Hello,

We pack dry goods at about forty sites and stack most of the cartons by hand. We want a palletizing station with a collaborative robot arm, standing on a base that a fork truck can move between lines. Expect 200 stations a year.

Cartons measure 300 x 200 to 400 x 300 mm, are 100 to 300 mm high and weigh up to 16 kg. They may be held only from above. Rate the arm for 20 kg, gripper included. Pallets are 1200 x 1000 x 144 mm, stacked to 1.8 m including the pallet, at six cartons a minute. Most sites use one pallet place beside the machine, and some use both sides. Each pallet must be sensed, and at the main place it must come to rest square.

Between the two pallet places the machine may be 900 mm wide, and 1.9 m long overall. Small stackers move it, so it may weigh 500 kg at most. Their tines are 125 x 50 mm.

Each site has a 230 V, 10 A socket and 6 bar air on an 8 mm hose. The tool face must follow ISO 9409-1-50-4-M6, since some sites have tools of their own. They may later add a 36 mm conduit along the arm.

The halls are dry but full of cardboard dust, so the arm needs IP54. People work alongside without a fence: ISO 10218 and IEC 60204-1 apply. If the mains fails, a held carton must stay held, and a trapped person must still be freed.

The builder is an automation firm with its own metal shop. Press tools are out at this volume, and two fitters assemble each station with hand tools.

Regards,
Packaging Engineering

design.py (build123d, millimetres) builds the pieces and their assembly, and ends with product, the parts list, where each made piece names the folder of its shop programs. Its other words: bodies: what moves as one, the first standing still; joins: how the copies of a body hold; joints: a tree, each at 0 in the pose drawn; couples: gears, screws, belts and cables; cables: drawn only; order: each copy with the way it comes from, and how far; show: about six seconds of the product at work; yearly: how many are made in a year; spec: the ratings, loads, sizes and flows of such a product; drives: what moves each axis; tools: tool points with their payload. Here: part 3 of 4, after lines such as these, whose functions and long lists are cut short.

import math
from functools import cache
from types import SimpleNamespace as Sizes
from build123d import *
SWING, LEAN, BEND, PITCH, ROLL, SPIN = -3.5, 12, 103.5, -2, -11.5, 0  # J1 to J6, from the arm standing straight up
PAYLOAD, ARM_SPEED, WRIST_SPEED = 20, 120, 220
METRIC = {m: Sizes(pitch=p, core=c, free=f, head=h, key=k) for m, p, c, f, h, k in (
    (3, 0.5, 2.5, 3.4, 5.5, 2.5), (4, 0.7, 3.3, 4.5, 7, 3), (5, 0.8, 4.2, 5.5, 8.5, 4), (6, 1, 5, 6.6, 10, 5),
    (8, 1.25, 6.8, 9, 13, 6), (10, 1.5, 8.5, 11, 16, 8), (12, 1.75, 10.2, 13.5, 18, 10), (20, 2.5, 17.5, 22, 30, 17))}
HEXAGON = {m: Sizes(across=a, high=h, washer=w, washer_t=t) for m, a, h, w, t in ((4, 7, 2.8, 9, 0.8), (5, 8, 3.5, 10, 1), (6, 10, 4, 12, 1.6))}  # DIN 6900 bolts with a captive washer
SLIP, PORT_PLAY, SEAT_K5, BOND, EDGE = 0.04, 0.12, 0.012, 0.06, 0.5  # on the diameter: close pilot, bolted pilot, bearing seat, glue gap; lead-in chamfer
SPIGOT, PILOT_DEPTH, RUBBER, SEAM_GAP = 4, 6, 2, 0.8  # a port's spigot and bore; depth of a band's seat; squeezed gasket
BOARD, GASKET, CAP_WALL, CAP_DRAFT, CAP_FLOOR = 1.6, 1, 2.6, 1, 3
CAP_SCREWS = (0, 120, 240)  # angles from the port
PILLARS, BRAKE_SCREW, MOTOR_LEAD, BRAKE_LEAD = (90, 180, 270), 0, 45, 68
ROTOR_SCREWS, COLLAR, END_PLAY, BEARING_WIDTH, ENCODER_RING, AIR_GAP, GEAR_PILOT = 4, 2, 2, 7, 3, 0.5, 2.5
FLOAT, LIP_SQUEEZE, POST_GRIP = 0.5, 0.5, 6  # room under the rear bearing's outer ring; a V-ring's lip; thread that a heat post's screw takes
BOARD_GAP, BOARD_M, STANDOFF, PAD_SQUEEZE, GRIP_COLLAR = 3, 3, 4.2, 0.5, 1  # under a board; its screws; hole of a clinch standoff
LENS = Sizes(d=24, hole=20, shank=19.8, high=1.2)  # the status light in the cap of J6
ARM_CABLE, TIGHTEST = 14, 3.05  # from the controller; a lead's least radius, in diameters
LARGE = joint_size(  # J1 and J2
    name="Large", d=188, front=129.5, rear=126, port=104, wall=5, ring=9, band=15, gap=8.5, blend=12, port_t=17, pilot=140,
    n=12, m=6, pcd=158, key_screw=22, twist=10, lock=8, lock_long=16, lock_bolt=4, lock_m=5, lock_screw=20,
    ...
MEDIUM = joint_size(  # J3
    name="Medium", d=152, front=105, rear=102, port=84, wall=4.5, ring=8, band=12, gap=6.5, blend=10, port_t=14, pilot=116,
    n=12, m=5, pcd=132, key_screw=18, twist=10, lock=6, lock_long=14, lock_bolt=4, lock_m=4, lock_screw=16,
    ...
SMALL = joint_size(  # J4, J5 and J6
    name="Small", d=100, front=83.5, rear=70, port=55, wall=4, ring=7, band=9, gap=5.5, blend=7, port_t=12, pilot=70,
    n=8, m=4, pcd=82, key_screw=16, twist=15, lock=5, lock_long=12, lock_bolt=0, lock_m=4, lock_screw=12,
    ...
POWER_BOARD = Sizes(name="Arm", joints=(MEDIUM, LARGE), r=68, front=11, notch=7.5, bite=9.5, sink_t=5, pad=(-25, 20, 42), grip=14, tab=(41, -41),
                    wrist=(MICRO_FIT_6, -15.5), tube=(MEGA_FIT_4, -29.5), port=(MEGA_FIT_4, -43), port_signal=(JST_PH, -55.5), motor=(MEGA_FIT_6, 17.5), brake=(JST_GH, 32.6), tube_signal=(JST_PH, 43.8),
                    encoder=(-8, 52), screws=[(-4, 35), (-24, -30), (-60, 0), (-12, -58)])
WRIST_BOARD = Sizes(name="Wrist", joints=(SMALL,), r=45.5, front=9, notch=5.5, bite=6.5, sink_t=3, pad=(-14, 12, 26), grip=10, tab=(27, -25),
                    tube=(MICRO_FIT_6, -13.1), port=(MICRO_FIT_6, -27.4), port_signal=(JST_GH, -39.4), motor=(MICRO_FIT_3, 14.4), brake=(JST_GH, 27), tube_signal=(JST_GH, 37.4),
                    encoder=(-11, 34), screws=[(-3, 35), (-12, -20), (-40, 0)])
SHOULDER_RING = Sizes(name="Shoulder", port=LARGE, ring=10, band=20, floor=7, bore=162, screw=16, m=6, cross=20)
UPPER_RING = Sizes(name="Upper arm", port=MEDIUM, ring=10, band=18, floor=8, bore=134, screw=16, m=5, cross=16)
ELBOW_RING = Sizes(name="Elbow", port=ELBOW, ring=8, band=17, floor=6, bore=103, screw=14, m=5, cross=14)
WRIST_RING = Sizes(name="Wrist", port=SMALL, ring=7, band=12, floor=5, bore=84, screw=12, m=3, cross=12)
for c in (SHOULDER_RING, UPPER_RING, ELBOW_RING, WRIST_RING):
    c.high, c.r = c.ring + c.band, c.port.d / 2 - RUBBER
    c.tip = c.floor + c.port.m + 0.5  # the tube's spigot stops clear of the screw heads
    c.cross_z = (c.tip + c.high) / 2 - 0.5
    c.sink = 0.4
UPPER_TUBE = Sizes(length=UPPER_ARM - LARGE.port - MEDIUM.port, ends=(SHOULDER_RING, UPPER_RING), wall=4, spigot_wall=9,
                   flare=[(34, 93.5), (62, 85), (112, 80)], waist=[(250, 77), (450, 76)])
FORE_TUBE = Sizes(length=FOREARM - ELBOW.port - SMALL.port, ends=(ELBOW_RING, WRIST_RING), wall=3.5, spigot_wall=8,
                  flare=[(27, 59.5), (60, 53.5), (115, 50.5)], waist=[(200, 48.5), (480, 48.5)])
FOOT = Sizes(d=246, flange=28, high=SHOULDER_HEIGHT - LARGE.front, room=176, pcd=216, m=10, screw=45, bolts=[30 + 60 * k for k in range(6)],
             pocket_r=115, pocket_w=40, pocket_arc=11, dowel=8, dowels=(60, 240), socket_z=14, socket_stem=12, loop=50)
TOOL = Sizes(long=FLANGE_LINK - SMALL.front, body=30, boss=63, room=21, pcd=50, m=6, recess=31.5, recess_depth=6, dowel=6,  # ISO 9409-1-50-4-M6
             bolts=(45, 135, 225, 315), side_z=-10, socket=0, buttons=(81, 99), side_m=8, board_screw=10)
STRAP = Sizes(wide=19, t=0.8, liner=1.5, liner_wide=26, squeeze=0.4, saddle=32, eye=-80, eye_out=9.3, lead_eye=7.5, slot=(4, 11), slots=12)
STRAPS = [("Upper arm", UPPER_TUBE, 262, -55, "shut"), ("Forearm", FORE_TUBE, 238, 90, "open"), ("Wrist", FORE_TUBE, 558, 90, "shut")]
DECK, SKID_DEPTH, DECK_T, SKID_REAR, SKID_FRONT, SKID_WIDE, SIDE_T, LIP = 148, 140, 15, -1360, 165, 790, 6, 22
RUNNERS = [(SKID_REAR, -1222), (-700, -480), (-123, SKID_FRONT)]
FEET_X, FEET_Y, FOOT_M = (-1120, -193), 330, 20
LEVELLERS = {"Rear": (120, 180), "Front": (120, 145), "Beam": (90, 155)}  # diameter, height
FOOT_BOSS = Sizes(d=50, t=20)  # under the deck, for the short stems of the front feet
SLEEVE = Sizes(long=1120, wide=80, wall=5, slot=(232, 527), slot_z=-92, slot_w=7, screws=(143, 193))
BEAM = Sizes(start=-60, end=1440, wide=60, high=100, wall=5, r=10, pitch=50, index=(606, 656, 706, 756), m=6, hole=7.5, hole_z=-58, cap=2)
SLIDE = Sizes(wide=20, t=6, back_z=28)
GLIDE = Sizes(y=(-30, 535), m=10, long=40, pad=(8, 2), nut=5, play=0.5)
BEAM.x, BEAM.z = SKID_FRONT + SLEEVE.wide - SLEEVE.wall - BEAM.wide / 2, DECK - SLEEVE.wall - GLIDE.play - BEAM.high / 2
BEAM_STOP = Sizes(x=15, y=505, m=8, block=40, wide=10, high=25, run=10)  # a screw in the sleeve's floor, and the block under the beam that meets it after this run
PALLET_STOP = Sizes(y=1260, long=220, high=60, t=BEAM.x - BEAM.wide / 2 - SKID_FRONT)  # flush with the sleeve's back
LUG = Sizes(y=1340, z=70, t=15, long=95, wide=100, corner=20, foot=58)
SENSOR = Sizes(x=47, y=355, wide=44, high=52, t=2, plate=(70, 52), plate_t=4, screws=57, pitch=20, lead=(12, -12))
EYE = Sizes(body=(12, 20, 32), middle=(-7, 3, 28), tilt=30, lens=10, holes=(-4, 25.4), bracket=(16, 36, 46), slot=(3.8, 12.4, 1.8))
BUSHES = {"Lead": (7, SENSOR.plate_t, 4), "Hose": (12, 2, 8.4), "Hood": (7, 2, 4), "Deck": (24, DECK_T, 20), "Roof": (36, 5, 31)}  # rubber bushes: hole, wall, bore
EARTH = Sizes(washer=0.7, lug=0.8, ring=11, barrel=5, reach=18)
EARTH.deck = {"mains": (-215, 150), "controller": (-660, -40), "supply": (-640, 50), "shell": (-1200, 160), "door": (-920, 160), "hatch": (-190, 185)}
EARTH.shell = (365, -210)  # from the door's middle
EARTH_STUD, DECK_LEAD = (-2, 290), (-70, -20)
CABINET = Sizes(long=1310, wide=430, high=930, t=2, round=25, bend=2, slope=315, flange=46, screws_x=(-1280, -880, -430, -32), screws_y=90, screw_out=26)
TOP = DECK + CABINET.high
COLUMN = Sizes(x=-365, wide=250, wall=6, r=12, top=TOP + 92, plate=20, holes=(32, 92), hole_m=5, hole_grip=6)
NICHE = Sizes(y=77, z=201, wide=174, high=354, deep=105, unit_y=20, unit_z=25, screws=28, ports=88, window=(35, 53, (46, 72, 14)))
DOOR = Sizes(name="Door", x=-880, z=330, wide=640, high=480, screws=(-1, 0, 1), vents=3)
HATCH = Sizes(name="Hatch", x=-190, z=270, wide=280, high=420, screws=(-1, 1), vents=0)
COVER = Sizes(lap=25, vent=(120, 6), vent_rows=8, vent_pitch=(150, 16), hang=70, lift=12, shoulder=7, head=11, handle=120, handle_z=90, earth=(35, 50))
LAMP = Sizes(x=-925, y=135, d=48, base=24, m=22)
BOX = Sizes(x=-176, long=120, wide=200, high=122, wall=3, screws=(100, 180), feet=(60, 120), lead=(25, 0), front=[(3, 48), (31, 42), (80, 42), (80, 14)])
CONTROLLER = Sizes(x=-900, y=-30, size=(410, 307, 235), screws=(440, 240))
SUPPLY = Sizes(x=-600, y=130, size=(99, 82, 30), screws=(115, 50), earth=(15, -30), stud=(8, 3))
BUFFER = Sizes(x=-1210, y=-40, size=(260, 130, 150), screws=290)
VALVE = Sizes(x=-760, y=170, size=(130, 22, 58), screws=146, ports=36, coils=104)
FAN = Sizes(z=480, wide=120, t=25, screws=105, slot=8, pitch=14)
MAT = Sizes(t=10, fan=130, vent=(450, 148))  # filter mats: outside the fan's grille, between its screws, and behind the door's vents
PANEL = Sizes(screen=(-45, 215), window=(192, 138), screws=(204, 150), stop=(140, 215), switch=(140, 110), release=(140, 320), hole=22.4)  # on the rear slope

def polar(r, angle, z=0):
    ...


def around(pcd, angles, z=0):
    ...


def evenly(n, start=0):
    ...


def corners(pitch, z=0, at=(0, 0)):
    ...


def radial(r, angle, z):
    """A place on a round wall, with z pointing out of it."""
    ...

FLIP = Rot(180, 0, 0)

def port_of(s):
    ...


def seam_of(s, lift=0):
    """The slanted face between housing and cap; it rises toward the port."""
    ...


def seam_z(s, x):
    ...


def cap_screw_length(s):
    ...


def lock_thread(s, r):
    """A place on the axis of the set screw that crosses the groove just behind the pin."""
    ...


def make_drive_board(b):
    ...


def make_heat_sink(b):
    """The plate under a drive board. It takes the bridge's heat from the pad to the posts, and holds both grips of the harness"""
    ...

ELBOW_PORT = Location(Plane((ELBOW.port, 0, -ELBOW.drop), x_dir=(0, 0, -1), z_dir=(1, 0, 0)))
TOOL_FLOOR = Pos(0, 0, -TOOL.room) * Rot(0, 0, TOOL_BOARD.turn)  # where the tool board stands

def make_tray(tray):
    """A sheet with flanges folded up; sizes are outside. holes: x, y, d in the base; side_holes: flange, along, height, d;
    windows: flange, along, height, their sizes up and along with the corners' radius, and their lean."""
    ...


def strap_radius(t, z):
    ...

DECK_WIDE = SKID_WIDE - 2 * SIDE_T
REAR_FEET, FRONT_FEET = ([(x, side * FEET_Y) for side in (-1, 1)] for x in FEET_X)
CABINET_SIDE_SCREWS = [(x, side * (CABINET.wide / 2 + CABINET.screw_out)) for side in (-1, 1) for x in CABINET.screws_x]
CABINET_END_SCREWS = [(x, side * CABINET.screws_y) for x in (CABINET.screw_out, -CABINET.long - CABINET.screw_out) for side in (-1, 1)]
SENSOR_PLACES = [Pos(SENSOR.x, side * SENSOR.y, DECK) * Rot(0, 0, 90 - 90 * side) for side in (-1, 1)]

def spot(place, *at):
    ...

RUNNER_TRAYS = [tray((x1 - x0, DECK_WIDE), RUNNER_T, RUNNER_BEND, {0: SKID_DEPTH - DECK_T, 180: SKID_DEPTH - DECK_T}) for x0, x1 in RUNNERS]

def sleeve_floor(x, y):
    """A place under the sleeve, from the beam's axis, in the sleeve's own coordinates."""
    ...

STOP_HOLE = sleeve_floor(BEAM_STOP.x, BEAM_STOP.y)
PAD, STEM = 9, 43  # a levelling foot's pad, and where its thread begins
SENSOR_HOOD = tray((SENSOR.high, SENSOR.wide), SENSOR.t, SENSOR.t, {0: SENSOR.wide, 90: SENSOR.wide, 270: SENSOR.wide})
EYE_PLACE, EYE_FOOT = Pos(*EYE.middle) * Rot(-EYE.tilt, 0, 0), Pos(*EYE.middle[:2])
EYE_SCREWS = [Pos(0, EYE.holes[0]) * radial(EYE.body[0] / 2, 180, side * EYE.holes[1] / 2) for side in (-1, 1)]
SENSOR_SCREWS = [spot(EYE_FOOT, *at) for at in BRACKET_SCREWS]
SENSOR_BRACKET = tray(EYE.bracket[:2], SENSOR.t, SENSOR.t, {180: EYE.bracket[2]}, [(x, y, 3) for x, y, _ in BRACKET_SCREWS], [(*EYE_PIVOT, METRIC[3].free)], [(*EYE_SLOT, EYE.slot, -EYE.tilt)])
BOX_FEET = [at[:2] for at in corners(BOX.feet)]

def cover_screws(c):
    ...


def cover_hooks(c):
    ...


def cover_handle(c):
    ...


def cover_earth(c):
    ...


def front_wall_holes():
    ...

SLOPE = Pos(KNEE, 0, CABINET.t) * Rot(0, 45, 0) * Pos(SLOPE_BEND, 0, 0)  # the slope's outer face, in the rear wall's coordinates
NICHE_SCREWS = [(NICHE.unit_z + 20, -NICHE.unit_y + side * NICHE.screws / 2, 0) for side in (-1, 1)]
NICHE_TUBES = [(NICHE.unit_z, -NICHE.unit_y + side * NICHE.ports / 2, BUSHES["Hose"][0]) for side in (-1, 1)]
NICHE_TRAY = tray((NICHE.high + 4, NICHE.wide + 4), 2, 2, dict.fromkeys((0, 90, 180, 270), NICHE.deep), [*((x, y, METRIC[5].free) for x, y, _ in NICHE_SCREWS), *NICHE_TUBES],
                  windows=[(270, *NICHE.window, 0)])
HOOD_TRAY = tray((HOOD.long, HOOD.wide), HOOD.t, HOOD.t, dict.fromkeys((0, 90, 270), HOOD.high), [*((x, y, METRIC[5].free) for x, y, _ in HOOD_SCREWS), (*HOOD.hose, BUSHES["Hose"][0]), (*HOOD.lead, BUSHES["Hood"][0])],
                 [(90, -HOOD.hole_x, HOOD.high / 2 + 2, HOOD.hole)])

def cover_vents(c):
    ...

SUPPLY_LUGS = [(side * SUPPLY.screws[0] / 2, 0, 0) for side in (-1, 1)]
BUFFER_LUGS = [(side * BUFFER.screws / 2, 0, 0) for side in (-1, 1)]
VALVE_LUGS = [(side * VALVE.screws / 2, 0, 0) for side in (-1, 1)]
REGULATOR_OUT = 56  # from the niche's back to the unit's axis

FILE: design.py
def make_wrist_drive_board():
    return make_drive_board(WRIST_BOARD)


def make_arm_heat_sink():
    return make_heat_sink(POWER_BOARD)


def make_wrist_heat_sink():
    return make_heat_sink(WRIST_BOARD)


def make_rear_runner():
    return make_tray(RUNNER_TRAYS[0])


def make_middle_runner():
    return make_tray(RUNNER_TRAYS[1])


def make_front_runner():
    return make_tray(RUNNER_TRAYS[2])


def make_sensor_hood():
    return make_tray(SENSOR_HOOD)


def make_sensor_bracket():
    return make_tray(SENSOR_BRACKET)


def make_niche():
    return make_tray(NICHE_TRAY)


def make_hood():
    return make_tray(HOOD_TRAY)


# ================================================================ Where everything goes
PIECES, PLACES, BODIES, JOINS, JOINTS, COUPLES, DRIVES, CABLES = {}, {}, {"frame": []}, [], [], [], [], []
RED, SILVER, GREY, ORANGE, BRIGHT = "#9c1632 paint", "#c4c6cb paint", "#a4a7aa paint", "#f0590f paint", "aluminium"
CAST, BAR, PLATE, STEEL, SHEET = "aluminium A356", "aluminium 6061-T6", "aluminium 5052-H32", "mild steel S235", "steel DC01"

PLATED = ("Cap screw M6x16", "Cap screw M6x20", "Cap screw M8x20", "Button screw M4x16")  # the bright screws of cabinet and tool


def made(name, material, finish, threads=()):
    PIECES[name] = {"folder": name.lower().replace(" ", "_"), "material": material, "finish": finish, **({"threads": list(threads)} if threads else {})}
    return name


def bought(name, what, material, finish, grams, threads=()):
    PIECES[name] = {"bought": what, "material": material, "finish": finish, "grams": grams, **({"threads": list(threads)} if threads else {})}
    return name


def screw(head, m, long):
    name = f"{head} screw M{m}x{long:g}"
    PIECES[name] = {"bought": f"{dict(Cap='ISO4762', Button='ISO7380', Sunk='ISO10642', Set='ISO4026')[head]} M{m}x{long:g}", **({"finish": "zinc steel"} if name in PLATED else {})}
    return name


def thread(m, start, deep, male=False, pitch=None):
    return {"male": male, "d": m, "pitch": pitch or METRIC[m].pitch, "from": list(start), "to": [start[0], start[1], start[2] + deep]}


def thread_at(m, place, deep):
    return {**thread(m, spot(place, 0, 0, 0), 0), "to": list(spot(place, 0, 0, deep))}


def way(place, *direction):
    return [round(a - b, 6) for a, b in zip((place * Pos(*direction)).position, place.position)]


def put(piece, body, *places):
    """Adds copies of a piece to a body and gives their names."""
    first = len(PLACES.setdefault(piece, []))
    PLACES[piece] += places
    names = [f"{piece}-{first + k + 1}" for k in range(len(places))]
    BODIES.setdefault(body, []).extend(names)
    return names


def step(names, place, direction, travel, **more):
    return {"put": list(names), "from": way(place, *direction), "travel": travel, **more}


def fit(piece, body, places, travel, direction=(0, 0, 1)):
    """Copies that all come in along their own z, as screws do."""
    return step(put(piece, body, *places), places[0], direction, travel)


def at(place, points, turn=Location()):
    return [place * Pos(*p) * turn for p in points]


def group(name, steps):
    return {"group": name, "steps": steps}


def first(names):
    return {"put": list(names)}


def join(a, b, how):
    JOINS.append([a[0], b[0], how])


def cable(d, finish, *stations):
    """Each station: body, place, point, direction."""
    CABLES.append({"d": d, "finish": finish, "through": [[body, list(spot(place, *p)), way(place, *Vector(*v).normalized())] for body, place, p, v in stations]})


def copies(piece, shape):
    return [place * shape for place in PLACES[piece]]


WORLD, ZUP, ZDOWN = Location(), (0, 0, 1), (0, 0, -1)

# ---- The chain of axes. H: a joint's housing, O: its output flange
BASE = Pos(COLUMN.x, 0, COLUMN.top)
O1 = BASE * Pos(0, 0, FOOT.high)
H1 = O1 * Rot(0, 0, SWING - 90)
O2 = H1 * port_of(LARGE)
H2 = O2 * Rot(0, 0, LEAN)
UPPER = H2 * port_of(LARGE)
H3 = UPPER * Pos(0, 0, UPPER_TUBE.length) * FLIP * port_of(MEDIUM).inverse()
O3 = H3 * Rot(0, 0, 180 - BEND)
FORE = O3 * ELBOW_PORT
H4 = FORE * Pos(0, 0, FORE_TUBE.length) * FLIP * port_of(SMALL).inverse()
O4 = H4 * Rot(0, 0, PITCH)
H5 = O4 * port_of(SMALL).inverse()
O5 = H5 * Rot(0, 0, ROLL - 90)
H6 = O5 * port_of(SMALL).inverse()
O6 = H6 * Rot(0, 0, 180 + SPIN)
HAND = O6 * Pos(0, 0, -TOOL.long) * FLIP  # the tool flange's face, z toward the load


def harness_grip(s):
    w = s.wires
    return bought(f"{s.name} harness grip", f"slit rubber sealing insert for a {s.drive.grip} mm bore, {w.cores} holes of {w.power} and one of {w.signal}", "rubber EPDM", "black rubber", s.drive.grip / 10)

def joint(name, s, H, O, case, out, parent, limits, speed, lit=False):
    """Builds one joint. Gives the steps of its group, and those that lock and shut it once it hangs."""
    rotor, size, g = f"{name} rotor", s.name, s.grams
    gear = f"strain wave reducer, high-torque hollow unit {s.gear}, {s.ratio} to 1, {s.rated} N m average, {s.peak} N m peak, bore {s.gear_bore}, with crossed roller bearing"
    motor = f"frameless servo motor {s.stator_d} x {s.stack_l}, bore {s.rotor_bore}, 48 V, {s.motor}, 10k NTC in the winding"
    ball = f"thin section ball bearing {s.bearing_d} x {s.bearing_od} x {BEARING_WIDTH}"
    steady = f"thin section ball bearing {s.steady_d} x {s.shaft_bore} x {s.steady_w}"
    stopper = f"spring-applied hollow-shaft brake {s.brake} N m, 48 V 10 W, {s.brake_d} x {s.brake_h}"
    coder = f"dual magnetic ring encoder {s.encoder_d}, SPI, 5 V 120 mA: motor ring 17 bit, absolute output ring 20 bit with Wiegand turn counter"
    b, rear, plate = s.drive, H * Pos(0, 0, s.bearing), H * Pos(0, 0, s.sink)

    housing = put(made(f"{size} housing", CAST, RED), case, H)
    band = put(made(f"{size} band", "rubber EPDM", "black rubber"), case, H * Pos(0, 0, s.ring + 0.3))
    carrier = put(made(f"{size} motor carrier", BAR, BRIGHT), case, H)
    stator = put(bought(f"{size} motor stator", motor, "laminated steel and potted copper", "copper", g.stator), case, H)
    gear_case = put(bought(f"{size} reducer case", gear, "alloy steel", "grey steel", g.case), case, H)
    gear_out = put(bought(f"{size} reducer output", gear, "bearing steel", "bright steel", g.output,
                          [thread(s.out_m, p, 2 * s.out_m) for p in around(s.out_pcd, evenly(s.n), s.output)]), out, O)
    gear_in = put(bought(f"{size} reducer wave generator", gear, "alloy steel", "bright steel", g.input,
                         [thread(s.input_m, p, -11) for p in around(s.input_pcd, evenly(ROTOR_SCREWS, 45), s.input)]), rotor, H)
    shaft = put(made(f"{size} rotor shaft", "steel C45", "steel"), rotor, H)
    magnets = put(bought(f"{size} motor rotor", motor, "steel ring with neodymium magnets", "nickel", g.rotor), rotor, H * Pos(0, 0, s.rotor))
    flange = put(made(f"{size} output flange", BAR, BRIGHT), out, O)
    tube = put(made(f"{size} cable tube", BAR, BRIGHT), out, O)
    PIECES[f"{size} lock pin"] = {"bought": f"ISO2338 {s.lock}x{s.lock_long}"}
    pin = put(f"{size} lock pin", out, O * Pos(polar(s.pcd / 2, s.lock_at, -s.lock_out)))
    seal = put(bought(f"{size} lip seal", f"V-ring seal {s.v_ring[0]}, NBR", "rubber NBR", "black rubber", s.out_d // 15), out, O)
    outer = put(bought(f"{size} bearing outer ring", ball, "bearing steel", "ground steel", g.bearing), case, rear)
    inner = put(bought(f"{size} bearing inner ring", ball, "bearing steel", "ground steel", g.bearing), rotor, rear)
    spring = put(bought(f"{size} wave washer", f"bearing preload wave washer {s.bearing_od}, free height 3.5", "spring steel", "blackened steel", 3), case, rear * Pos(0, 0, BEARING_WIDTH))
    brake = put(bought(f"{size} brake body", stopper, "mild steel S235", "zinc steel", g.brake), case, H * Pos(0, 0, s.carrier_end))
    disc = put(bought(f"{size} brake disc", stopper, "steel hub with linings", "dark grey steel", g.disc), rotor, H * Pos(0, 0, s.carrier_end))
    fast = put(bought(f"{size} motor encoder ring", coder, "magnetised steel", "blackened steel", g.ring), rotor, H * Pos(0, 0, s.motor_ring))
    reader = put(bought(f"{size} encoder reader", coder, "FR4", "green", g.reader), case, H * Pos(0, 0, s.reader))
    slow = put(bought(f"{size} output encoder ring", coder, "magnetised steel", "blackened steel", g.ring), out, O * Pos(0, 0, s.output_ring))
    tube_outer = put(bought(f"{size} tube bearing outer ring", steady, "bearing steel", "ground steel", g.steady), rotor, H * Pos(0, 0, s.steady_seat))
    tube_inner = put(bought(f"{size} tube bearing inner ring", steady, "bearing steel", "ground steel", g.steady), out, O * Pos(0, 0, s.steady_seat))
    sink = put(made(f"{b.name} heat sink", PLATE, BRIGHT), case, plate)
    pad = put(bought(f"{b.name} thermal pad", f"thermal gap pad {b.pad[1]} x {b.pad[2]} x {BOARD_GAP + PAD_SQUEEZE}, 6 W/m K", "silicone", "grey rubber", b.pad[1] * b.pad[2] // 90),
              case, plate * Pos(b.pad[0], b.motor[1], b.sink_t))
    mouth = put(bought(f"{b.name} tube bush", f"open push-in cable bush for a {s.tube_bore} mm bore", "rubber EPDM", "black rubber", s.tube_bore / 40), out, O * FLIP)
    rear_grip, port_grip = put(harness_grip(s), case, plate * Pos(0, 0, b.sink_t)), put(harness_grip(b.joints[-1]), case, plate * Pos(*b.tab, b.sink_t))
    standoff = f"Standoff M{BOARD_M}x{b.sink_t + BOARD_GAP}"
    PIECES[standoff] = {"bought": standoff.replace("Standoff", "STANDOFF")}
    standoffs = put(standoff, case, *at(plate, b.screws))
    board = put(made(f"{b.name} drive board", "FR4", "green"), case, H * Pos(0, 0, s.board))
    # Glue is a retaining compound, which lets go when warmed. Band and V-ring are stretched on, not pressed
    for piece, host, how in ((stator, carrier, "glue"), (magnets, shaft, "glue"), (disc, shaft, "glue"), (fast, shaft, "glue"), (slow, tube, "glue"), (tube_outer, shaft, "glue"),
                             (pad, sink, "glue"), (tube, flange, "press"), (pin, flange, "press"), (inner, shaft, "press"), (tube_inner, tube, "press"), (band, housing, "press"), (seal, flange, "press"),
                             (mouth, tube, "press"), (rear_grip, sink, "press"), (port_grip, sink, "press"), *(([name], sink, "press") for name in standoffs)):
        join(piece, host, how)

    m = s.pillar_m
    pillar = bought(f"Pillar M{m}x{s.pillar}", f"male-female hexagon standoff M{m} x {s.pillar} + {2 * m}, brass", "brass", "brass", round(0.022 * m * m * s.pillar + 0.5, 1),
                    [thread(m, (0, 0, 0), -2 * m, male=True), thread(m, (0, 0, s.pillar), -2 * m)])
    small = screw("Cap", m, 2 * m)
    steps = [
        first(housing),
        group(f"{name} motor", [first(carrier), step(stator, H, ZDOWN, s.end_wall)]), step([f"@{name} motor"], H, ZDOWN, s.carrier_end),
        group(f"{name} gear", [
            first(gear_case + gear_out + gear_in), step(shaft, H, ZUP, 20), step(magnets, H, ZUP, s.tube_end - s.rotor),
            fit(screw("Cap", s.input_m, s.input_screw), rotor, at(H, around(s.input_pcd, evenly(ROTOR_SCREWS, 45), s.hub_end)), 130)]),
        step([f"@{name} gear"], H, ZDOWN, s.tube_end),
        fit(screw("Cap", s.m, s.gear_screw), case, at(H, around(s.pcd, evenly(s.n), s.gear_seat - s.gear_flange), FLIP), 70),
        group(f"{name} output", [first(flange), step(pin, H, ZDOWN, 20), step(seal, H, ZUP, 20), step(tube, H, ZUP, 30), step(mouth, H, ZDOWN, 20)]), step([f"@{name} output"], H, ZDOWN, s.tube_end + 10),
        fit(screw("Cap", s.out_m, s.out_screw), out, at(O, around(s.out_pcd, evenly(s.n)), FLIP), 40),
        step(outer + inner, H, ZUP, 110), step(spring, H, ZUP, 110), step(brake + disc, H, ZUP, 110),
        fit(pillar, case, at(H, around(s.pillar_pcd, PILLARS, s.carrier_end + s.ear)), 60), fit(small, case, at(H, around(s.pillar_pcd, [BRAKE_SCREW], s.carrier_end + s.ear)), 90),
        step(tube_outer + tube_inner, H, ZUP, 70), step(fast + reader + slow, H, ZUP, 70), fit(small, case, at(H, around(s.pillar_pcd, PILLARS, s.reader + BOARD)), 50),
        fit(made(f"{size} heat post", BAR, BRIGHT), case, at(H, around(s.post_pcd, s.posts, s.carrier_end)), 90),
        group(f"{name} sink", [first(sink), step(standoffs, H, ZDOWN, 20), step(pad, H, ZUP, 10), step(rear_grip + port_grip, H, ZUP, 20)]), step([f"@{name} sink"], H, ZUP, 50),
        fit(screw("Sunk", m, s.sink + b.sink_t - s.carrier_end + POST_GRIP), case, at(plate, around(s.post_pcd, s.posts, b.sink_t)), 80),
        step(board, H, ZUP, 50), fit(screw("Cap", BOARD_M, 2 * BOARD_M), case, at(H * Pos(0, 0, s.board + BOARD), b.screws), 50)]

    cap = put(made("Hand cap" if lit else f"{size} cap", "PC-ABS", "#cfd1d5 plastic"), case, H)
    # The band waits on the barrel until the bolts are tight, and is then stretched over the gap
    cap_steps = [
        lock_screw(s, O, out), {"put": band, "in_place": "opened"},
        step(put(made(f"{size} gasket", "rubber EPDM", "grey rubber"), case, H * Location(seam_of(s, (SEAM_GAP - GASKET) / 2))), H, ZUP, 40),
        step(cap, H, ZUP, 60),
        fit(screw("Cap", s.cap_m, cap_screw_length(s)), case, [H * Pos(x, y, seam_z(s, x) + SEAM_GAP + CAP_FLOOR) for x, y, _ in around(s.cap_pcd, CAP_SCREWS)], 60)]
    if lit:
        lens = put(bought("Status lens", f"flanged diffusing lens for a {LENS.hole} mm hole", "PC", "#7fa08c plastic", 1.5), case, H * Pos(0, 0, s.top - 1))
        join(lens, cap, "glue")  # with sealant
        cap_steps.append(step(lens, H, ZUP, 10))

    axis = {"type": "hinge", "at": list(spot(H, 0, 0, s.ring)), "axis": way(H, *ZUP)}
    JOINTS.append({"name": name, "on": parent, "moves": out if parent == case else case, "range": limits, **axis})
    JOINTS.append({"name": rotor, "on": case, "moves": rotor, **axis})
    COUPLES.append({"follows": rotor, "drive": name, "ratio": -s.ratio if parent == case else s.ratio, "between": gear_in + gear_out, "unit": True})
    DRIVES.append({"joint": name, "by": stator + magnets, "rated": s.rated, "peak": s.peak, "speed": speed, "brake": True})
    joint_leads(s, H, case)
    return steps, cap_steps


def lock_screw(s, port, body):
    """Driven from outside until it seats on the spigot, it bars the lock pin's way back. Under a tube ring it only shuts its hole."""
    return fit(screw("Set", s.lock_m, s.lock_screw), body, [port * lock_thread(s, (s.pilot - PORT_PLAY) / 2 + s.lock_screw)], 30)


def key_bolts(s, O, body):
    """Their washers spread 11 kN (M6) over the slots: 1560 N m by friction at J1 and J2, more than the brake's 1440, before the pin bears."""
    piece = bought(f"{s.name} flange bolt", f"hexagon bolt with captive hardened washer DIN 6900, M{s.m} x {s.key_screw}, class 10.9", "alloy steel", "zinc steel",
                   round(s.m ** 2 * s.key_screw / 110, 1), [thread(s.m, (0, 0, 0), -s.ring - s.key_depth, male=True)])
    return fit(piece, body, at(O, around(s.pcd, s.bolts, s.ring)), 30)


def hang(name, s, O, side):
    """Keyholes over bolt heads, then a turn. side: 1 if the flange is what moves, -1 if the port does.
    The bolts stand half a turn loose until the flange is home; an open spanner then reaches each through the gap under the band."""
    return step([f"@{name}"], O, (0, 0, side), 30, turn={"at": list(spot(O, 0, 0, 0)), "axis": way(O, *ZUP), "angle": -side * s.twist})


def tube_ring(c, place, body):
    ring = put(made(f"{c.name} ring", BAR, BRIGHT), body, place)
    return [step(ring, place, ZUP, 20), fit(screw("Cap", c.port.m, c.screw), body, at(place, around(c.port.pcd, c.port.bolts, c.floor)), 50)], ring


def tube_screws(c, place, body, ring):
    steps = [fit(screw("Sunk", c.m, c.cross), body, [place * radial(c.r - c.sink, a, c.cross_z)], 25) for a in evenly(c.port.n)]
    band = put(made(f"{c.name} band", "rubber EPDM", "black rubber"), body, place * Pos(0, 0, c.ring))
    join(band, ring, "press")
    return [*steps, {"put": band, "in_place": "opened"}]  # endless: it waits on the tube and is stretched over the screws


def strap(k, place, body, tube):
    """The slackened strap goes over the tube's free end."""
    link, t, z, angle, state = STRAPS[k]
    r, here = strap_radius(t, z), place * Pos(0, 0, z) * Rot(0, 0, angle)
    what, seat = f"rubber-lined strap clamp {round(2 * r)} with holder saddle and two eyes, for the {link.lower()}", here * radial(r + STRAP.saddle, 0, 0) * Rot(0, 0, 180 * (state == "shut"))
    band = put(bought(f"{link} strap", what, "stainless steel 304", "stainless steel", 160), body, here)
    liner = put(bought(f"{link} strap liner", what, "rubber EPDM", "black rubber", round(r / 3)), body, here * Pos(0, 0, -STRAP.liner_wide / 2))
    join(band, liner, "glue")
    join(liner, tube, "clamp")  # the draw bolt is drawn tight, as one with the strap
    return [group(f"{link} strap", [first(band + liner), *holder(state, seat, body)]), step([f"@{link} strap"], place, ZUP, t.length - z + 20)]


def holder(state, seat, body):
    piece = bought(f"Conduit holder {state}", f"conduit holder NW36 with lid and M6 brass insert, {state}", "PA6", "black plastic", 45, [thread(6, (0, 0, 0), 10)])
    return [fit(piece, body, [seat], 20), {"put": put(screw("Button", 6, 10), body, seat * Pos(0, 0, -3) * FLIP), "path": [way(seat, 0, 0, -11), way(seat, 40, 0, 0)]}]


# ---- Wiring
# Rails: 230 V 10 A from the mains gland through the main switch to the controller and the 24 V supply; the earth core goes to its own lug on the deck.
# Shell, door, hatch, controller and 24 V supply each have an earth lead from the deck, whose wing screw takes the site's bond.
# 24 V 2.2 A from the supply to screen and fan; the controller's 24 V inputs and outputs serve lamps, pallet sensors, valve, pressure switch and vacuum switch.
# The battery buffer floats on the controller's 48 V, ahead of the contactors. Without mains it lasts through one stop and turns itself off; the key switch starts it again.
# By the arm's socket and the harness, from board to board, the controller gives:
#   48 V, 40 A (60 A peak), for the bridges: two cores a pole and Mega-Fit plugs to J3, then, behind a 20 A fuse on its board, three cores a pole and Micro-Fit plugs;
#   AUX, 48 V fused 2 A, always on: processors, encoders, CAN and the tool board, which makes the tool socket's 24 V 0.6 A and reads its inputs and both buttons;
#   RUN, 48 V fused 2 A, from the safety relay: the only supply of the gate drivers and the brake coils, 1.4 A in all;
#   the CAN pair, with 120 Ohm in the controller and on the tool board.
# The stop button's two contacts, or loss of mains, start a stop of category 1 (IEC 60204-1): the motors ramp to rest within 0.6 s, and hold the arm until the brakes have closed.
# After 1 s the relay's delayed contacts drop RUN, and 0.2 s later the contactors, whatever a processor does.
# The brake chopper lies on the arm's side of the contactors, and each board has a 51 V clamp on the bus and another behind RUN.
# To free a trapped person, the stop button is reset and the key switch turned, with or without mains. The drives take the weight of arm and load, and only then let the brakes go:
# for 30 s the arm floats where it is, and yields to a hand at 50 mm/s at most. Any faster motion shuts the brakes. No brake is ever opened on a dead motor.
# In each joint: the bridge feeds the motor by three cores (amps), the brake switch its coil from RUN, the 5 V rail the encoder reader; a twin lead brings the winding's thermistor.
# A length of harness is threaded strand by strand with its crimped contacts bare, and they click into their keyed housings under the cap; the plugs are not drawn
# Between its grips a length lies free for 500 at J1 and J2, 1070 at J3 and 270 in the wrist. A whole turn takes up 0.4 of it; its loop, laid before the joint is hung, has 80 or more to give.
# Air, 6 bar: inlet, filter-regulator, gripper valve, hose, ejector, silencer. The valve has a coil for each way and stays where it is without power,
# so a held carton stays held. The controller lifts only while the vacuum switch is made, and sets the carton down when the pressure switch opens.
CORES = ((-1, "red plastic"), (1, "black plastic"))


def curved(d, body, place, *points, wider=0):
    """The stations of a lead through these corners, each bent as tightly as the lead bears, or to the radius that a corner gives as its fourth number."""
    radii, points = [(*p, TIGHTEST * d + wider)[3] for p in points], [Vector(*tuple(p)[:3]) for p in points]
    stations = [(points[0], points[1] - points[0])]
    for a, b, c, radius in zip(points, points[1:], points[2:], radii[1:]):
        reach = radius * math.tan(math.radians((b - a).get_angle(c - b)) / 2)
        stations += [(b - (b - a).normalized() * reach, b - a), (b + (c - b).normalized() * reach, c - b)]
    return [(body, place, tuple(p), tuple(v)) for p, v in [*stations, (points[-1], points[-1] - points[-2])]]


def contact(b, socket, column, under, pole=0):
    """A contact in a socket of a board whose underside is at this height. Plus has the upper row."""
    kind, y = socket
    return Vector(b.front - kind.deep, y + column * kind.span / 2, under + BOARD + kind.rows[-1 if pole > 0 else 0])


def joint_leads(s, H, body):
    b, hole, out = s.drive, Vector(polar(s.lead_r, MOTOR_LEAD)), Vector(12, 0)
    for column, colour in ((-1, "red rubber"), (0, "black rubber"), (1, "#3060c0 rubber")):  # the motor; a Mega-Fit takes each phase on two contacts, drawn as one core
        x, y, _ = hole + Vector(polar(0.57 * s.core, MOTOR_LEAD + 120 * column))
        end, r = contact(b, b.motor, column, s.board), TIGHTEST * s.core
        cable(s.core, colour, *curved(s.core, body, H, (x, y, s.end_wall - 1), (x, y, s.carrier_end + r), (b.front + b.motor[0].plug + 2 * r, end.Y, end.Z), end))
    (x, y, _), end = hole + Vector(polar(s.lead_d / 2 - 0.7, MOTOR_LEAD + 60)), contact(b, b.brake, -0.75, s.board)
    cable(1.2, "white plastic", *curved(1.2, body, H, (x, y, s.end_wall - 1), (x, y, s.carrier_end + s.brake_h), end + out, end))  # the winding's thermistor, a twin lead
    for side, colour in CORES:  # the brake, in the same plug
        angle, end = BRAKE_LEAD + 1.4 * side, contact(b, b.brake, 0.75 + 0.25 * side, s.board)
        cable(1.2, colour, *curved(1.2, body, H, *(polar(s.brake_d / 2 + off, angle, s.carrier_end + z) for off, z in ((0, 8), (6, 8), (6, s.brake_h))), end + out, end))
    x, top = s.encoder_d / 2 + 4, s.board + BOARD
    high = s.top - CAP_WALL - 3
    cable(1, "grey plastic", *curved(1, body, H, (x, -5, s.reader + BOARD + 4), (x, -5, high), (*b.encoder, high), (*b.encoder, top + 2)))  # the encoder's flat lead


def bundled(w, strand, body, place, grip, *points):
    """One strand of a bundle that leaves a grip and whose middle runs through these corners; each bend takes the strands round side by side."""
    middle, aside = curved(w.power, body, place, *points, wider=w.r), Vector(way(grip, *strand.at))
    stations, before = [], Vector(middle[0][3])
    for _, _, p, v in middle:
        if before.get_angle(Vector(v)) > 0.01:
            aside = aside.rotate(Axis((0, 0, 0), before.cross(Vector(v))), before.get_angle(Vector(v)))
        stations.append((body, place, tuple(Vector(p) + aside), v))
        before = Vector(v)
    return stations


def wound(body, place, start, end):
    """Two runs joined along the z axis of this place, round which the strands wind from the one's lay to the other's."""
    a, b = (Vector(spot(place.inverse() * station[1], *station[2])) for station in (start[-1], end[0]))
    turn = (math.degrees(math.atan2(b.Y, b.X) - math.atan2(a.Y, a.X)) + 181) % 360 - 181
    return [*start, *((body, place, spot(Rot(0, 0, share * turn), a.X, a.Y, a.Z + share * (b.Z - a.Z)), ZUP) for share in (0.25, 0.5, 0.75)), *end]


def level(s, w, strand):
    """Above a grip the minus cores, the quad and the plus cores turn off one over the other."""
    return s.sink + s.drive.sink_t + GRIP_COLLAR + TIGHTEST * w.power + (strand.pole + 1) * (w.r + 0.1)


def to_the_board(s, H, body, strand, below):
    """On from a slack loop: loose up the cable tube, through the rear grip, out over the open half and back into a socket."""
    b, w, x, y, z = s.drive, s.wires, -strand.at.X, strand.at.Y, level(s, s.wires, strand)
    if strand.pole:
        kind, middle = socket = b.wrist if s is MEDIUM else b.tube
        end, nest = contact(b, socket, -strand.column, s.board, strand.pole), (strand.column + 1) * w.r
        out = s.encoder_d / 2 + 9 + nest
        turn = [(out, max(0, middle + kind.span / 2 + 2 * TIGHTEST * w.power + 0.8) + nest, z)]
    else:  # over the motor's cores
        end, out = contact(b, b.tube_signal, 0, s.board), b.front + b.motor[0].plug + 3
        turn = [(out, 0, z), (out, b.motor[1] + b.motor[0].span / 2, s.board + BOARD + b.motor[0].rows[0] + s.core + 1)]
    return wound(body, H, below, curved(strand.d, body, H, (x, y, s.sink), (x, y, z), *turn, (out, end.Y, end.Z), end))


def out_of_port(s, H, body, strand, *onward):
    """From the drive board through the grip in the heat sink's tab, down past the motor, and in a slack loop to the middle of the side port."""
    b, w, half, deep = s.drive, s.port_wires, s.loop, s.port - s.loop_depth
    x, y, _ = Vector(b.tab) + strand.at
    end = contact(b, b.port if strand.pole else b.port_signal, strand.column, s.board, strand.pole)
    tail = curved(strand.d, body, H, end, *([] if strand.pole else [end + Vector(12, 0)]), (x, y, level(s, w, strand)), (x, y, s.sink))
    gap = Vector(b.tab).normalized() * (s.motor_d / 2 + w.r + w.power)
    loop = [(deep, across * half, s.front + along * half, half / 2 - 0.5) for across, along in ((-1, -1), (1, -1), (1, 0))]
    return tail[:-1] + bundled(w, strand, body, H, WORLD, (*b.tab, s.sink), (*b.tab, s.sink - 8), (gap.X, gap.Y, s.carrier_end + 2), *loop,
                               (deep, 0, s.front), *(onward or [(s.port - GRIP_COLLAR, 0, s.front)]))


def back(stations):
    return [(body, place, p, tuple(-k for k in v)) for body, place, p, v in stations[::-1]]


def harness(strand, stations):
    cable(strand.d, strand.colour, *stations)


def laid(d, finish, *points):
    """A fixed run through these corners, above the deck, each rounded over seven diameters, or as far as its legs allow."""
    points = [Vector(p) for p in points]
    stations = [(points[0], points[1] - points[0])]
    for a, b, c in zip(points, points[1:], points[2:]):
        reach = min(7 * d, (b - a).length / 2.05, (c - b).length / 2.05)
        stations += [(b - (b - a).normalized() * reach, b - a), (b + (c - b).normalized() * reach, c - b)]
    cable(d, finish, *(("frame", FLOOR, tuple(p), tuple(v)) for p, v in [*stations, (points[-1], points[-1] - points[-2])]))


def on_deck(place, *p):
    return spot(FLOOR.inverse() * place, *p)


# All screws of the arm and the tool are set with medium threadlocker, and the ports' faces with flange sealant; neither is drawn
# ---- Skid and column: welded, then painted
FLOOR = Pos(0, 0, DECK)
deck = put(made("Deck", STEEL, GREY), "frame", FLOOR * Pos(0, 0, -DECK_T))
runners = [put(made(f"{name} runner", STEEL, GREY), "frame", FLOOR * Pos((x0 + x1) / 2, 0, -SKID_DEPTH)) for name, (x0, x1) in zip(("Rear", "Middle", "Front"), RUNNERS)]
sides = [put(made("Skid side", STEEL, GREY), "frame", FLOOR * Pos(0, y) * Rot(90, 0, 0)) for y in (-DECK_WIDE / 2, SKID_WIDE / 2)]
CHANNEL = FLOOR * Pos(SKID_FRONT + SLEEVE.wide, 0, -SKID_DEPTH / 2) * Rot(0, -90, 0)
sleeve, sleeve_back = put(made("Sleeve", STEEL, GREY), "frame", CHANNEL), put(made("Sleeve back", STEEL, GREY), "frame", CHANNEL * Pos(0, 0, SLEEVE.wide - SLEEVE.wall))
back_strips = put(made("Slide strip", STEEL, GREY), "frame", *(Pos(SKID_FRONT + SLEEVE.wall, 0, BEAM.z + side * SLIDE.back_z) * Rot(0, 90, 0) for side in (-1, 1)))
bosses = put(made("Foot boss", STEEL, GREY), "frame", *at(FLOOR * Pos(0, 0, -DECK_T - FOOT_BOSS.t), FRONT_FEET))
column = put(made("Column", STEEL, GREY), "frame", FLOOR * Pos(COLUMN.x, 0))
column_plate = put(made("Column plate", STEEL, GREY), "frame", BASE * Pos(0, 0, -COLUMN.plate))
for piece in (*runners, *sides, sleeve_back, sleeve, column):
    join(piece, deck, "weld")
join(column_plate, column, "weld")
join(sleeve, sleeve_back, "weld")
JOINS.extend([name, host[0], "weld"] for names, host in ((back_strips, sleeve_back), (bosses, deck)) for name in names)
STATION = [first(deck), step(bosses, WORLD, ZDOWN, 30), *(step(r, WORLD, ZDOWN, 30) for r in runners), step(sides[0], WORLD, (0, -1, 0), 30), step(sides[1], WORLD, (0, 1, 0), 30),
           step(sleeve_back, WORLD, (1, 0, 0), 30), step(back_strips, WORLD, (1, 0, 0), 30), step(sleeve, WORLD, (1, 0, 0), 90),
           step(column, WORLD, ZUP, 30), step(column_plate, WORLD, ZUP, 30)]


def bush(kind, host, *places):
    hole, wall, _ = BUSHES[kind]
    names = put(bought(f"{kind} bush", f"push-in rubber grommet for a {hole} mm hole in {wall} mm", "rubber EPDM", "black rubber", hole // 6), "frame", *places)
    JOINS.extend([name, host[0], "press"] for name in names)
    return step(names, places[0], ZUP, wall + 10)


def leveller(kind, x, y, z=0):
    d, high = LEVELLERS[kind]
    what = f"levelling foot M{FOOT_M} x {high}, base {d}, with damping pad, 1200 kg"
    return (put(bought(f"{kind} levelling foot", what, "steel", "chrome", 6 * d + 2 * high, [thread(FOOT_M, (0, 0, high), STEM - high, male=True)]), "frame", Pos(x, y, z))
            + put(bought(f"{kind} foot pad", what, "rubber NBR", "#c8452a rubber", d), "frame", Pos(x, y, z)))


PIECES["Lock nut M20"] = {"bought": "ISO4032 M20"}
for k, (x, y) in enumerate(REAR_FEET + FRONT_FEET):
    kind, under = ("Rear", DECK_T) if (x, y) in REAR_FEET else ("Front", DECK_T + FOOT_BOSS.t)
    foot, nut = leveller(kind, x, y), put("Lock nut M20", "frame", Pos(x, y, DECK - under - 18))
    STATION += [group(f"foot {k + 1}", [first(foot), step(nut, WORLD, ZUP, 80)]), step([f"@foot {k + 1}"], WORLD, ZDOWN, 200)]

beam = put(made("Beam", STEEL, ORANGE), "frame", Pos(BEAM.x, 0, BEAM.z))
beam_cap = put(made("Beam cap", SHEET, ORANGE), "frame", Pos(BEAM.x, BEAM.end, BEAM.z) * Rot(-90, 0, 0))
lug = put(made("Lug", STEEL, ORANGE), "frame", Pos(BEAM.x + BEAM.wide / 2, LUG.y, LUG.z))
stop_block = put(made("Stop block", STEEL, ORANGE), "frame", Pos(BEAM.x + BEAM_STOP.x, BEAM_STOP.y - BEAM_STOP.m / 2 - BEAM_STOP.run - BEAM_STOP.block / 2, BEAM.z - BEAM.high / 2) * FLIP)
pallet_stop = put(made("Pallet stop", STEEL, ORANGE), "frame", Pos(BEAM.x - BEAM.wide / 2, PALLET_STOP.y, BEAM.z) * Rot(0, -90, 0))
for piece in (beam_cap, lug, stop_block, pallet_stop):
    join(piece, beam, "weld")
PROP = (BEAM.x + BEAM.wide / 2 + LUG.foot, LUG.y)
glide = bought("Beam glide", f"set screw M{GLIDE.m} with brass thrust pad, {GLIDE.long} overall", "steel", "blackened steel", 19, [thread(GLIDE.m, (0, 0, 0), GLIDE.pad[1] - GLIDE.long, male=True)])
PIECES["Glide nut M10"] = {"bought": f"ISO4035 M{GLIDE.m}"}
# The glides are set once, with the skid on trestles. The beam is set by moving its two screws to another pair of holes; it has no slide joint
STATION += [group("outrigger", [first(beam), step(beam_cap, WORLD, (0, 1, 0), 20), step(lug, WORLD, (1, 0, 0), 20), step(stop_block, WORLD, ZDOWN, 20), step(pallet_stop, WORLD, (-1, 0, 0), 20),
                                group("beam foot", [first(leveller("Beam", *PROP)), fit("Lock nut M20", "frame", [Pos(*PROP, LUG.z - 18)], 100)]), step(["@beam foot"], WORLD, ZDOWN, 140)]),
            step(["@outrigger"], WORLD, (0, 1, 0), SLEEVE.long / 2 - BEAM.start + 20), fit(screw("Button", BEAM_STOP.m, 16), "frame", [CHANNEL * STOP_HOLE], 30),
            fit(glide, "frame", [Pos(BEAM.x, y, BEAM.z - BEAM.high / 2 - GLIDE.long) * FLIP for y in GLIDE.y], 50), fit("Glide nut M10", "frame", [CHANNEL * sleeve_floor(0, y) for y in GLIDE.y], 20),
            fit(screw("Button", BEAM.m, 12), "frame", [Pos(0, y) * radial(SKID_FRONT + SLEEVE.wide, 0, DECK + BEAM.hole_z) for y in SLEEVE.screws], 30)]

for k, place in enumerate(SENSOR_PLACES):
    plate, top = put(made("Sensor plate", STEEL, ORANGE), "frame", place), place * Pos(0, 0, SENSOR.plate_t)
    hood = put(made("Sensor hood", SHEET, ORANGE), "frame", top * Location(Plane((0, -SENSOR.wide / 2, SENSOR.high / 2), x_dir=(0, 0, 1), z_dir=(0, 1, 0))))
    eye = put(bought("Pallet sensor", "photoelectric sensor with background suppression, narrow beam, 20 to 300 mm, set to 180, 24 V, PNP", "PBT", "black plastic", 20,
                     [thread_at(3, hole, -EYE.body[0]) for hole in EYE_SCREWS]), "frame", top * EYE_PLACE)
    aimed = group(f"eye {k + 1}", [first(put(made("Sensor bracket", SHEET, "zinc steel"), "frame", top * EYE_FOOT)), step(eye, place, (1, 0, 0), 20),
                                   fit(screw("Cap", 3, 10), "frame", [top * EYE_PLACE * hole * Pos(0, 0, SENSOR.t) for hole in EYE_SCREWS], 20)])
    join(hood, plate, "weld")
    STATION += [group(f"sensor {k + 1}", [first(plate), step(hood, place, ZUP, 20), bush("Lead", plate, place * Pos(*SENSOR.lead) * FLIP),
                                          aimed, step([f"@eye {k + 1}"], place, (0, 1, 0), 60), fit(screw("Sunk", 3, 8), "frame", at(place, SENSOR_SCREWS, FLIP), 20)]),
                step([f"@sensor {k + 1}"], place, ZUP, 30), fit(screw("Button", 4, 12), "frame", at(top, [(side * SENSOR.screws / 2, 0, 0) for side in (-1, 1)]), 70)]


# ---- Electrical gear on the deck, then the cabinet over it
def earth_lug(place):
    """Lock washer and lug on a bared spot. Gives their steps, and the place of the screw's head or the nut."""
    return [fit(bought("Earth lock washer", "serrated lock washer DIN 6798 A 6.4", "spring steel", "zinc steel", 0.5), "frame", [place], 20),
            fit(bought("Earth lug", "ring terminal M6 for 1.5 mm2, tinned copper", "copper", "tin", 1.5), "frame", [place * Pos(0, 0, EARTH.washer)], 20)], place * Pos(0, 0, EARTH.washer + EARTH.lug)


def earth_stud(inside):
    """A screw from outside through a sheet, with its lug and nut on the inner face."""
    PIECES["Earth nut M6"] = {"bought": "ISO4032 M6"}
    steps, seat = earth_lug(inside)
    return [fit(screw("Button", 6, 10), "frame", [inside * Pos(0, 0, -CABINET.t) * FLIP], 20), *steps, fit("Earth nut M6", "frame", [seat], 20)]


for name in ("controller", "supply", "shell", "door", "hatch"):
    steps, seat = earth_lug(FLOOR * Pos(*EARTH.deck[name]))
    STATION += [*steps, fit(screw("Cap", 6, 16), "frame", [seat], 30)]
SOLENOID = FLOOR * Pos(VALVE.x, VALVE.y)
CONTROL, POWER, BATTERY = FLOOR * Pos(CONTROLLER.x, CONTROLLER.y), FLOOR * Pos(SUPPLY.x, SUPPLY.y), FLOOR * Pos(BUFFER.x, BUFFER.y) * Rot(0, 0, 90)
STATION += [bush("Deck", deck, FLOOR * Pos(*DECK_LEAD)),
            fit(bought("Controller", "robot controller, 230 V and battery inputs, 48 V 40 A out, two fused 48 V 2 A lines, safety relay with delayed contacts, contactors, brake chopper, CAN and 24 V I/O",
                       "steel", "#d8d8d8 paint", 18000), "frame", [CONTROL], 30),
            fit(screw("Cap", 6, 16), "frame", at(CONTROL, corners(CONTROLLER.screws, 3)), 260),
            fit(bought("Battery buffer", "DC UPS, 48 V 6 Ah LiFePO4, 60 A for 10 s, with charger, fuse, cell protection, thermistor and remote start input", "ABS", "black plastic", 4500), "frame", [BATTERY], 30),
            fit(screw("Cap", 6, 16), "frame", at(BATTERY * Pos(0, 0, 3), BUFFER_LUGS), 170),
            fit(bought("Power supply", "chassis power supply with mounting lugs and earth terminal, 230 V to 24 V, 2.2 A, 50 W", "aluminium", "aluminium", 230), "frame", [POWER], 30),
            fit(screw("Button", 4, 12), "frame", at(POWER * Pos(0, 0, 2), SUPPLY_LUGS), 50),
            fit(bought("Gripper valve", "bistable 3/2 valve with two pulsed 24 V solenoids, inlet pressure switch, 500 l/min, 8 mm push-in ports, vent silencer", "aluminium", "aluminium", 260),
                "frame", [SOLENOID], 30),
            fit(screw("Button", 4, 12), "frame", at(SOLENOID * Pos(0, 0, 2), VALVE_LUGS), 80),
            fit(bought("Earth wing screw", "wing screw DIN 316 M8 x 16", "steel", "zinc steel", 20, [thread(8, (0, 0, 0), -16, male=True)]), "frame", [FLOOR * Pos(*EARTH_STUD)], 30)]

FRONT = FLOOR * Location(Plane((-CABINET.t, 0, 0), x_dir=(0, 0, 1), z_dir=(1, 0, 0)))
REAR = FLOOR * Location(Plane((CABINET.t - CABINET.long, 0, 0), x_dir=(0, 0, 1), z_dir=(-1, 0, 0)))
RECESS = FRONT * Pos(NICHE.z, -NICHE.y, -NICHE.deep)
REGULATOR = RECESS * Pos(NICHE.unit_z, -NICHE.unit_y, NICHE_TRAY.t)
FAR_SIDE, HATCH_SIDE = (FLOOR * Location(Plane((c.x, CABINET.wide / 2, c.z), x_dir=(-1, 0, 0), z_dir=(0, 1, 0))) for c in (DOOR, HATCH))
SHELL_EARTH, DOOR_EARTH, HATCH_EARTH = (side * Pos(*point, z) * FLIP * Rot(0, 0, 90) for side, point, z in (
    (FAR_SIDE, EARTH.shell, -CABINET.t), (FAR_SIDE, cover_earth(DOOR), 0), (HATCH_SIDE, cover_earth(HATCH), 0)))
ROOF, DESK = Pos(0, 0, TOP), REAR * SLOPE
shell = put(made("Cabinet shell", SHEET, GREY), "frame", FLOOR)
front_wall, rear_wall = put(made("Front wall", SHEET, GREY), "frame", FRONT), put(made("Rear wall", SHEET, GREY), "frame", REAR)
niche = put(made("Niche", SHEET, GREY), "frame", RECESS)
for a, b in ((front_wall, shell), (rear_wall, shell), (niche, front_wall)):
    join(a, b, "weld")
PIECES["Clinch nut M5"] = {"bought": "CLINCH M5"}
door_nuts = put("Clinch nut M5", "frame", *(place for c, side in ((DOOR, FAR_SIDE), (HATCH, HATCH_SIDE))
                                             for place in at(side * Pos(0, 0, -CABINET.t), cover_screws(c) + cover_hooks(c), FLIP)))
box_nuts = put("Clinch nut M5", "frame", *at(ROOF, [(BOX.x + x, y, -CABINET.t) for x, y in BOX_FEET], FLIP))
JOINS.extend([nut, shell[0], "press"] for nut in door_nuts + box_nuts)
cabinet = [first(shell), step(door_nuts, FAR_SIDE, ZDOWN, 10), step(box_nuts, WORLD, ZDOWN, 10),
           group("front", [first(front_wall), step(niche, FRONT, ZDOWN, 20)]), step(["@front"], FRONT, ZUP, 130), step(rear_wall, REAR, ZUP, 330),
           bush("Hose", niche, *at(RECESS, [(x, y, 0) for x, y, _ in NICHE_TUBES], FLIP)), *earth_stud(SHELL_EARTH)]


def panel_part(names, place, nut):
    """It goes in from outside, and its nut is run on from behind the sheet."""
    return [step(names, place, ZUP, 70), fit(nut, "frame", [place * Pos(0, 0, -CABINET.t) * FLIP], 70)]


def panel_nut(name, m, high):
    return bought(name, f"panel nut M{m} x 1.5", "brass", "nickel", m // 2, [thread(m, (0, 0, 0), high, pitch=1.5)])


def stem_thread(m, long):
    return [thread(m, (0, 0, 0), -long, male=True, pitch=1.5)]


BIG_NUT = panel_nut("Panel nut M22", 22, 6)
LAMPS = [ROOF * Pos(LAMP.x, side * LAMP.y) for side in (-1, 1)]
MAINS, AIR = (FRONT * Pos(x, y, CABINET.t) for x, y, _ in front_wall_holes())
STOP, SWITCH, RELEASE, SCREEN = (DESK * Pos(*p[::-1]) for p in (PANEL.stop, PANEL.switch, PANEL.release, PANEL.screen))
lamp = "dome signal lamp 48 mm, LED, 24 V 1 W, M22"
for place in LAMPS:
    cabinet += panel_part(put(bought("Lamp base", lamp, "PC", "black plastic", 30, stem_thread(22, 16)), "frame", place)
                          + put(bought("Lamp dome", lamp, "PC", "white plastic", 15), "frame", place * Pos(0, 0, LAMP.base)), place, BIG_NUT)
for name, what, finish, grams, place, m, long, nut in (
        ("Mains gland", "long nylon cable gland M16 x 1.5 for a 9 mm cord", "white plastic", 8, MAINS, 16, 10, panel_nut("Gland nut", 16, 5)),
        ("Air inlet", "push-in bulkhead elbow M14 x 1.5, 8 mm tube, 10 bar", "chrome", 25, AIR, 14, 10, panel_nut("Air inlet nut", 14, 5)),
        ("Stop button", "one-piece mushroom emergency stop for a 22 mm hole, two NC contacts", "red plastic", 60, STOP, 22, 40, BIG_NUT),
        ("Release switch", "key switch for a 22 mm hole, spring return, three NO contacts, 24 V", "black plastic", 70, RELEASE, 22, 40, BIG_NUT),
        ("Main switch", "two-pole main switch 22 mm with 10 A thermal breaker, 230 V", "black plastic", 90, SWITCH, 22, 40, BIG_NUT)):
    cabinet += panel_part(put(bought(name, what, "brass" if place is AIR else "PA6", finish, grams, stem_thread(m, long)), "frame", place), place, nut)
cabinet += [fit(bought("Touch screen", "7 inch touch panel, 24 V 8 W", "ABS", "black plastic", 700, [thread(4, p, 8) for p in corners(PANEL.screws[::-1])]), "frame", [SCREEN], 50),
            fit(screw("Button", 4, 8), "frame", at(SCREEN, corners(PANEL.screws[::-1], -CABINET.t), FLIP), 50)]
filter_unit = "air filter-regulator G1/4 with gauge and bracket, 10 bar"

cabinet += [
    step(put(bought("Filter-regulator", filter_unit, "zinc", "#cfccbf paint", 380, [*(thread(5, (20, side * NICHE.screws / 2, 0), 12) for side in (-1, 1)),
                                                                                thread_at(8, radial(25, 0, REGULATOR_OUT), -20)]), "frame", REGULATOR)
         + put(bought("Regulator knob", filter_unit, "acetal", "black plastic", 35, [thread(8, (0, 0, 0), -15, True)]), "frame", REGULATOR * radial(25, 0, REGULATOR_OUT)), RECESS, ZUP, 120),
    fit(screw("Cap", 5, 10), "frame", at(RECESS, NICHE_SCREWS, FLIP), 20),
    fit(bought("Fan", "axial fan 120 x 120 x 25, 24 V 3 W, 135 m3/h", "PBT", "black plastic", 140, [thread(4, p, FAN.t) for p in corners((FAN.screws, FAN.screws))]), "frame", [REAR * Pos(FAN.z, 0) * FLIP], 20),
    fit(screw("Button", 4, 12), "frame", at(REAR, corners((FAN.screws, FAN.screws), CABINET.t, (FAN.z, 0))), 20)]
# The fan blows inward, so the air presses both filter mats against the sheet; hook tape holds them
fan_mat = put(bought("Fan filter mat", f"flame-retardant filter foam, {MAT.fan} round x {MAT.t}, with hook tape round its edge", "foam", "black rubber", 5), "frame", REAR * Pos(FAN.z, 0, CABINET.t))
join(fan_mat, rear_wall, "glue")
cabinet.append(step(fan_mat, REAR, ZUP, 20))


def cover(c, side, earth):
    """Held by its handle, it goes over the shoulder screws and is let down onto them."""
    handle = bought("Handle", f"bow handle {COVER.handle} x 10, tapped M5", "aluminium", "aluminium", 40, [thread(5, (k * COVER.handle / 2, 0, 0), 12) for k in (-1, 1)])
    hook = bought("Shoulder screw M5", "slotted shoulder screw DIN 923 M5 x 3", "steel", "zinc steel", 4, [thread(5, (0, 0, 0), -7, male=True)])
    outside = side * Pos(0, 0, CABINET.t)
    panel, mats = put(made(c.name, SHEET, GREY), "frame", side), []
    if c.vents:
        vents = cover_vents(c)
        mat = put(bought("Vent filter mat", f"flame-retardant filter foam, {MAT.vent[0]} x {MAT.vent[1]} x {MAT.t}, with hook tape round its edge", "foam", "black rubber", 25),
                  "frame", side * Pos(0, (vents[0][1] + vents[-1][1]) / 2, -MAT.t))
        join(mat, panel, "glue")
        mats = [step(mat, side, ZDOWN, 20)]
    return [fit(hook, "frame", at(side, cover_hooks(c)), 20),
            group(c.name, [first(panel), *mats, *earth_stud(earth), fit(handle, "frame", [outside * Pos(0, cover_handle(c)[0][1])], 20),
                           fit(screw("Button", 5, 10), "frame", at(side, cover_handle(c), FLIP), 20)]),
            {"put": [f"@{c.name}"], "path": [way(side, 0, COVER.lift, 0), way(side, 0, 0, 40)]}, fit(screw("Button", 5, 10), "frame", at(outside, cover_screws(c)), 20)]


PIECES["Washer M6"], FLANGE_SEATS = {"bought": "ISO7089 M6"}, at(FLOOR * Pos(0, 0, CABINET.t), CABINET_SIDE_SCREWS + CABINET_END_SCREWS)
steps, seat = earth_lug(FLOOR * Pos(*EARTH.deck["mains"]))  # with the mains cord, through the hatch
STATION += [group("cabinet", cabinet), step(["@cabinet"], WORLD, ZUP, COLUMN.top - DECK + 20),
            fit("Washer M6", "frame", FLANGE_SEATS, 20), fit(screw("Cap", 6, 16), "frame", [place * Pos(0, 0, HEXAGON[6].washer_t) for place in FLANGE_SEATS], 30),
            *({"put": piece["put"], "path": [[0, 0, 120], [0, 120, 0]]} for piece in (*steps, fit(screw("Cap", 6, 16), "frame", [seat], 30))),
            *cover(DOOR, FAR_SIDE, DOOR_EARTH), *cover(HATCH, HATCH_SIDE, HATCH_EARTH)]

# ---- Arm. The ranges are the bare arm's; on this station the controller keeps it off the cabinet, and J1 and J6 within what the hose allows
j1, cap1 = joint("J1", LARGE, H1, O1, "shoulder", "frame", "frame", [-360 - SWING, 360 - SWING], ARM_SPEED)
j2, cap2 = joint("J2", LARGE, H2, O2, "upper arm", "shoulder", "shoulder", [-175 - LEAN, 175 - LEAN], ARM_SPEED)
j3, cap3 = joint("J3", MEDIUM, H3, O3, "upper arm", "forearm", "upper arm", [-175 + BEND, 175 + BEND], ARM_SPEED)
j4, cap4 = joint("J4", SMALL, H4, O4, "forearm", "wrist", "forearm", [-175 - PITCH, 175 - PITCH], WRIST_SPEED)
j5, cap5 = joint("J5", SMALL, H5, O5, "wrist", "hand", "wrist", [-360 - ROLL, 360 - ROLL], WRIST_SPEED)
j6, cap6 = joint("J6", SMALL, H6, O6, "hand", "tool", "hand", [-360 - SPIN, 360 - SPIN], WRIST_SPEED, lit=True)

PIECES["Dowel 8x24"], SOCKET = {"bought": "ISO2338 8x24"}, BASE * radial(FOOT.d / 2, 0, FOOT.socket_z)
dowels = put("Dowel 8x24", "frame", *at(BASE, around(FOOT.pcd, FOOT.dowels, -14)))
JOINS.extend([dowel, column_plate[0], "press"] for dowel in dowels)
arm_socket = put(bought("Arm socket", "circular connector M23, four 30 A crimp contacts (two a pole) and four signal contacts, 48 V, M20 x 1.5", "brass", "nickel", 90,
                        stem_thread(20, FOOT.socket_stem)), "frame", SOCKET)
socket_grip = put(harness_grip(LARGE), "frame", SOCKET * Pos(0, 0, -FOOT.socket_stem) * FLIP)
join(socket_grip, arm_socket, "press")
ARM = [step(dowels, BASE, ZUP, 30), fit(made("Foot", BAR, SILVER), "frame", [BASE], 30),
       fit(screw("Cap", FOOT.m, FOOT.screw), "frame", at(BASE, around(FOOT.pcd, FOOT.bolts, FOOT.flange)), 90),
       group("arm socket", [first(arm_socket), step(socket_grip, SOCKET, ZDOWN, 20)]), step(["@arm socket"], SOCKET, ZUP, 30),
       key_bolts(LARGE, O1, "frame"), group("J1", j1), hang("J1", LARGE, O1, 1), *cap1,
       key_bolts(LARGE, O2, "shoulder"), group("J2", j2), hang("J2", LARGE, O2, 1), *cap2]

UPPER_END, FORE_END = H3 * port_of(MEDIUM), H4 * port_of(SMALL)
steps, ring = tube_ring(SHOULDER_RING, UPPER, "upper arm")
upper_tube = put(made("Upper arm tube", CAST, SILVER), "upper arm", UPPER)
ARM += [*steps, lock_screw(LARGE, UPPER, "upper arm"), step(upper_tube, UPPER, ZUP, 40), *tube_screws(SHOULDER_RING, UPPER, "upper arm", ring), *strap(0, UPPER, "upper arm", upper_tube)]
steps, ring = tube_ring(UPPER_RING, UPPER_END, "upper arm")
ARM += [group("J3", j3 + steps), step(["@J3"], UPPER, ZUP, 40), *tube_screws(UPPER_RING, UPPER_END, "upper arm", ring)]
steps, ring = tube_ring(ELBOW_RING, FORE, "forearm")
fore_tube = put(made("Forearm tube", CAST, SILVER), "forearm", FORE)
ARM += [group("elbow", [first(put(made("Elbow", CAST, RED), "forearm", O3)), key_bolts(MEDIUM, O3, "forearm"), *steps]), hang("elbow", MEDIUM, O3, -1), *cap3,
        step(fore_tube, FORE, ZUP, 40), *tube_screws(ELBOW_RING, FORE, "forearm", ring), *strap(1, FORE, "forearm", fore_tube), *strap(2, FORE, "forearm", fore_tube)]
steps, ring = tube_ring(WRIST_RING, FORE_END, "forearm")
ARM += [group("J4", [*j4, *steps, lock_screw(SMALL, FORE_END, "forearm")]), step(["@J4"], FORE, ZUP, 40), *tube_screws(WRIST_RING, FORE_END, "forearm", ring),
        group("J5", [*j5, key_bolts(SMALL, O4, "wrist")]), hang("J5", SMALL, O4, -1), *cap4,
        group("J6", [*j6, key_bolts(SMALL, O5, "hand")]), hang("J6", SMALL, O5, -1), *cap5]

TOOL_DECK = O6 * TOOL_FLOOR
small_thread = [thread(TOOL.side_m, (0, 0, 0), -12, True, 1)]
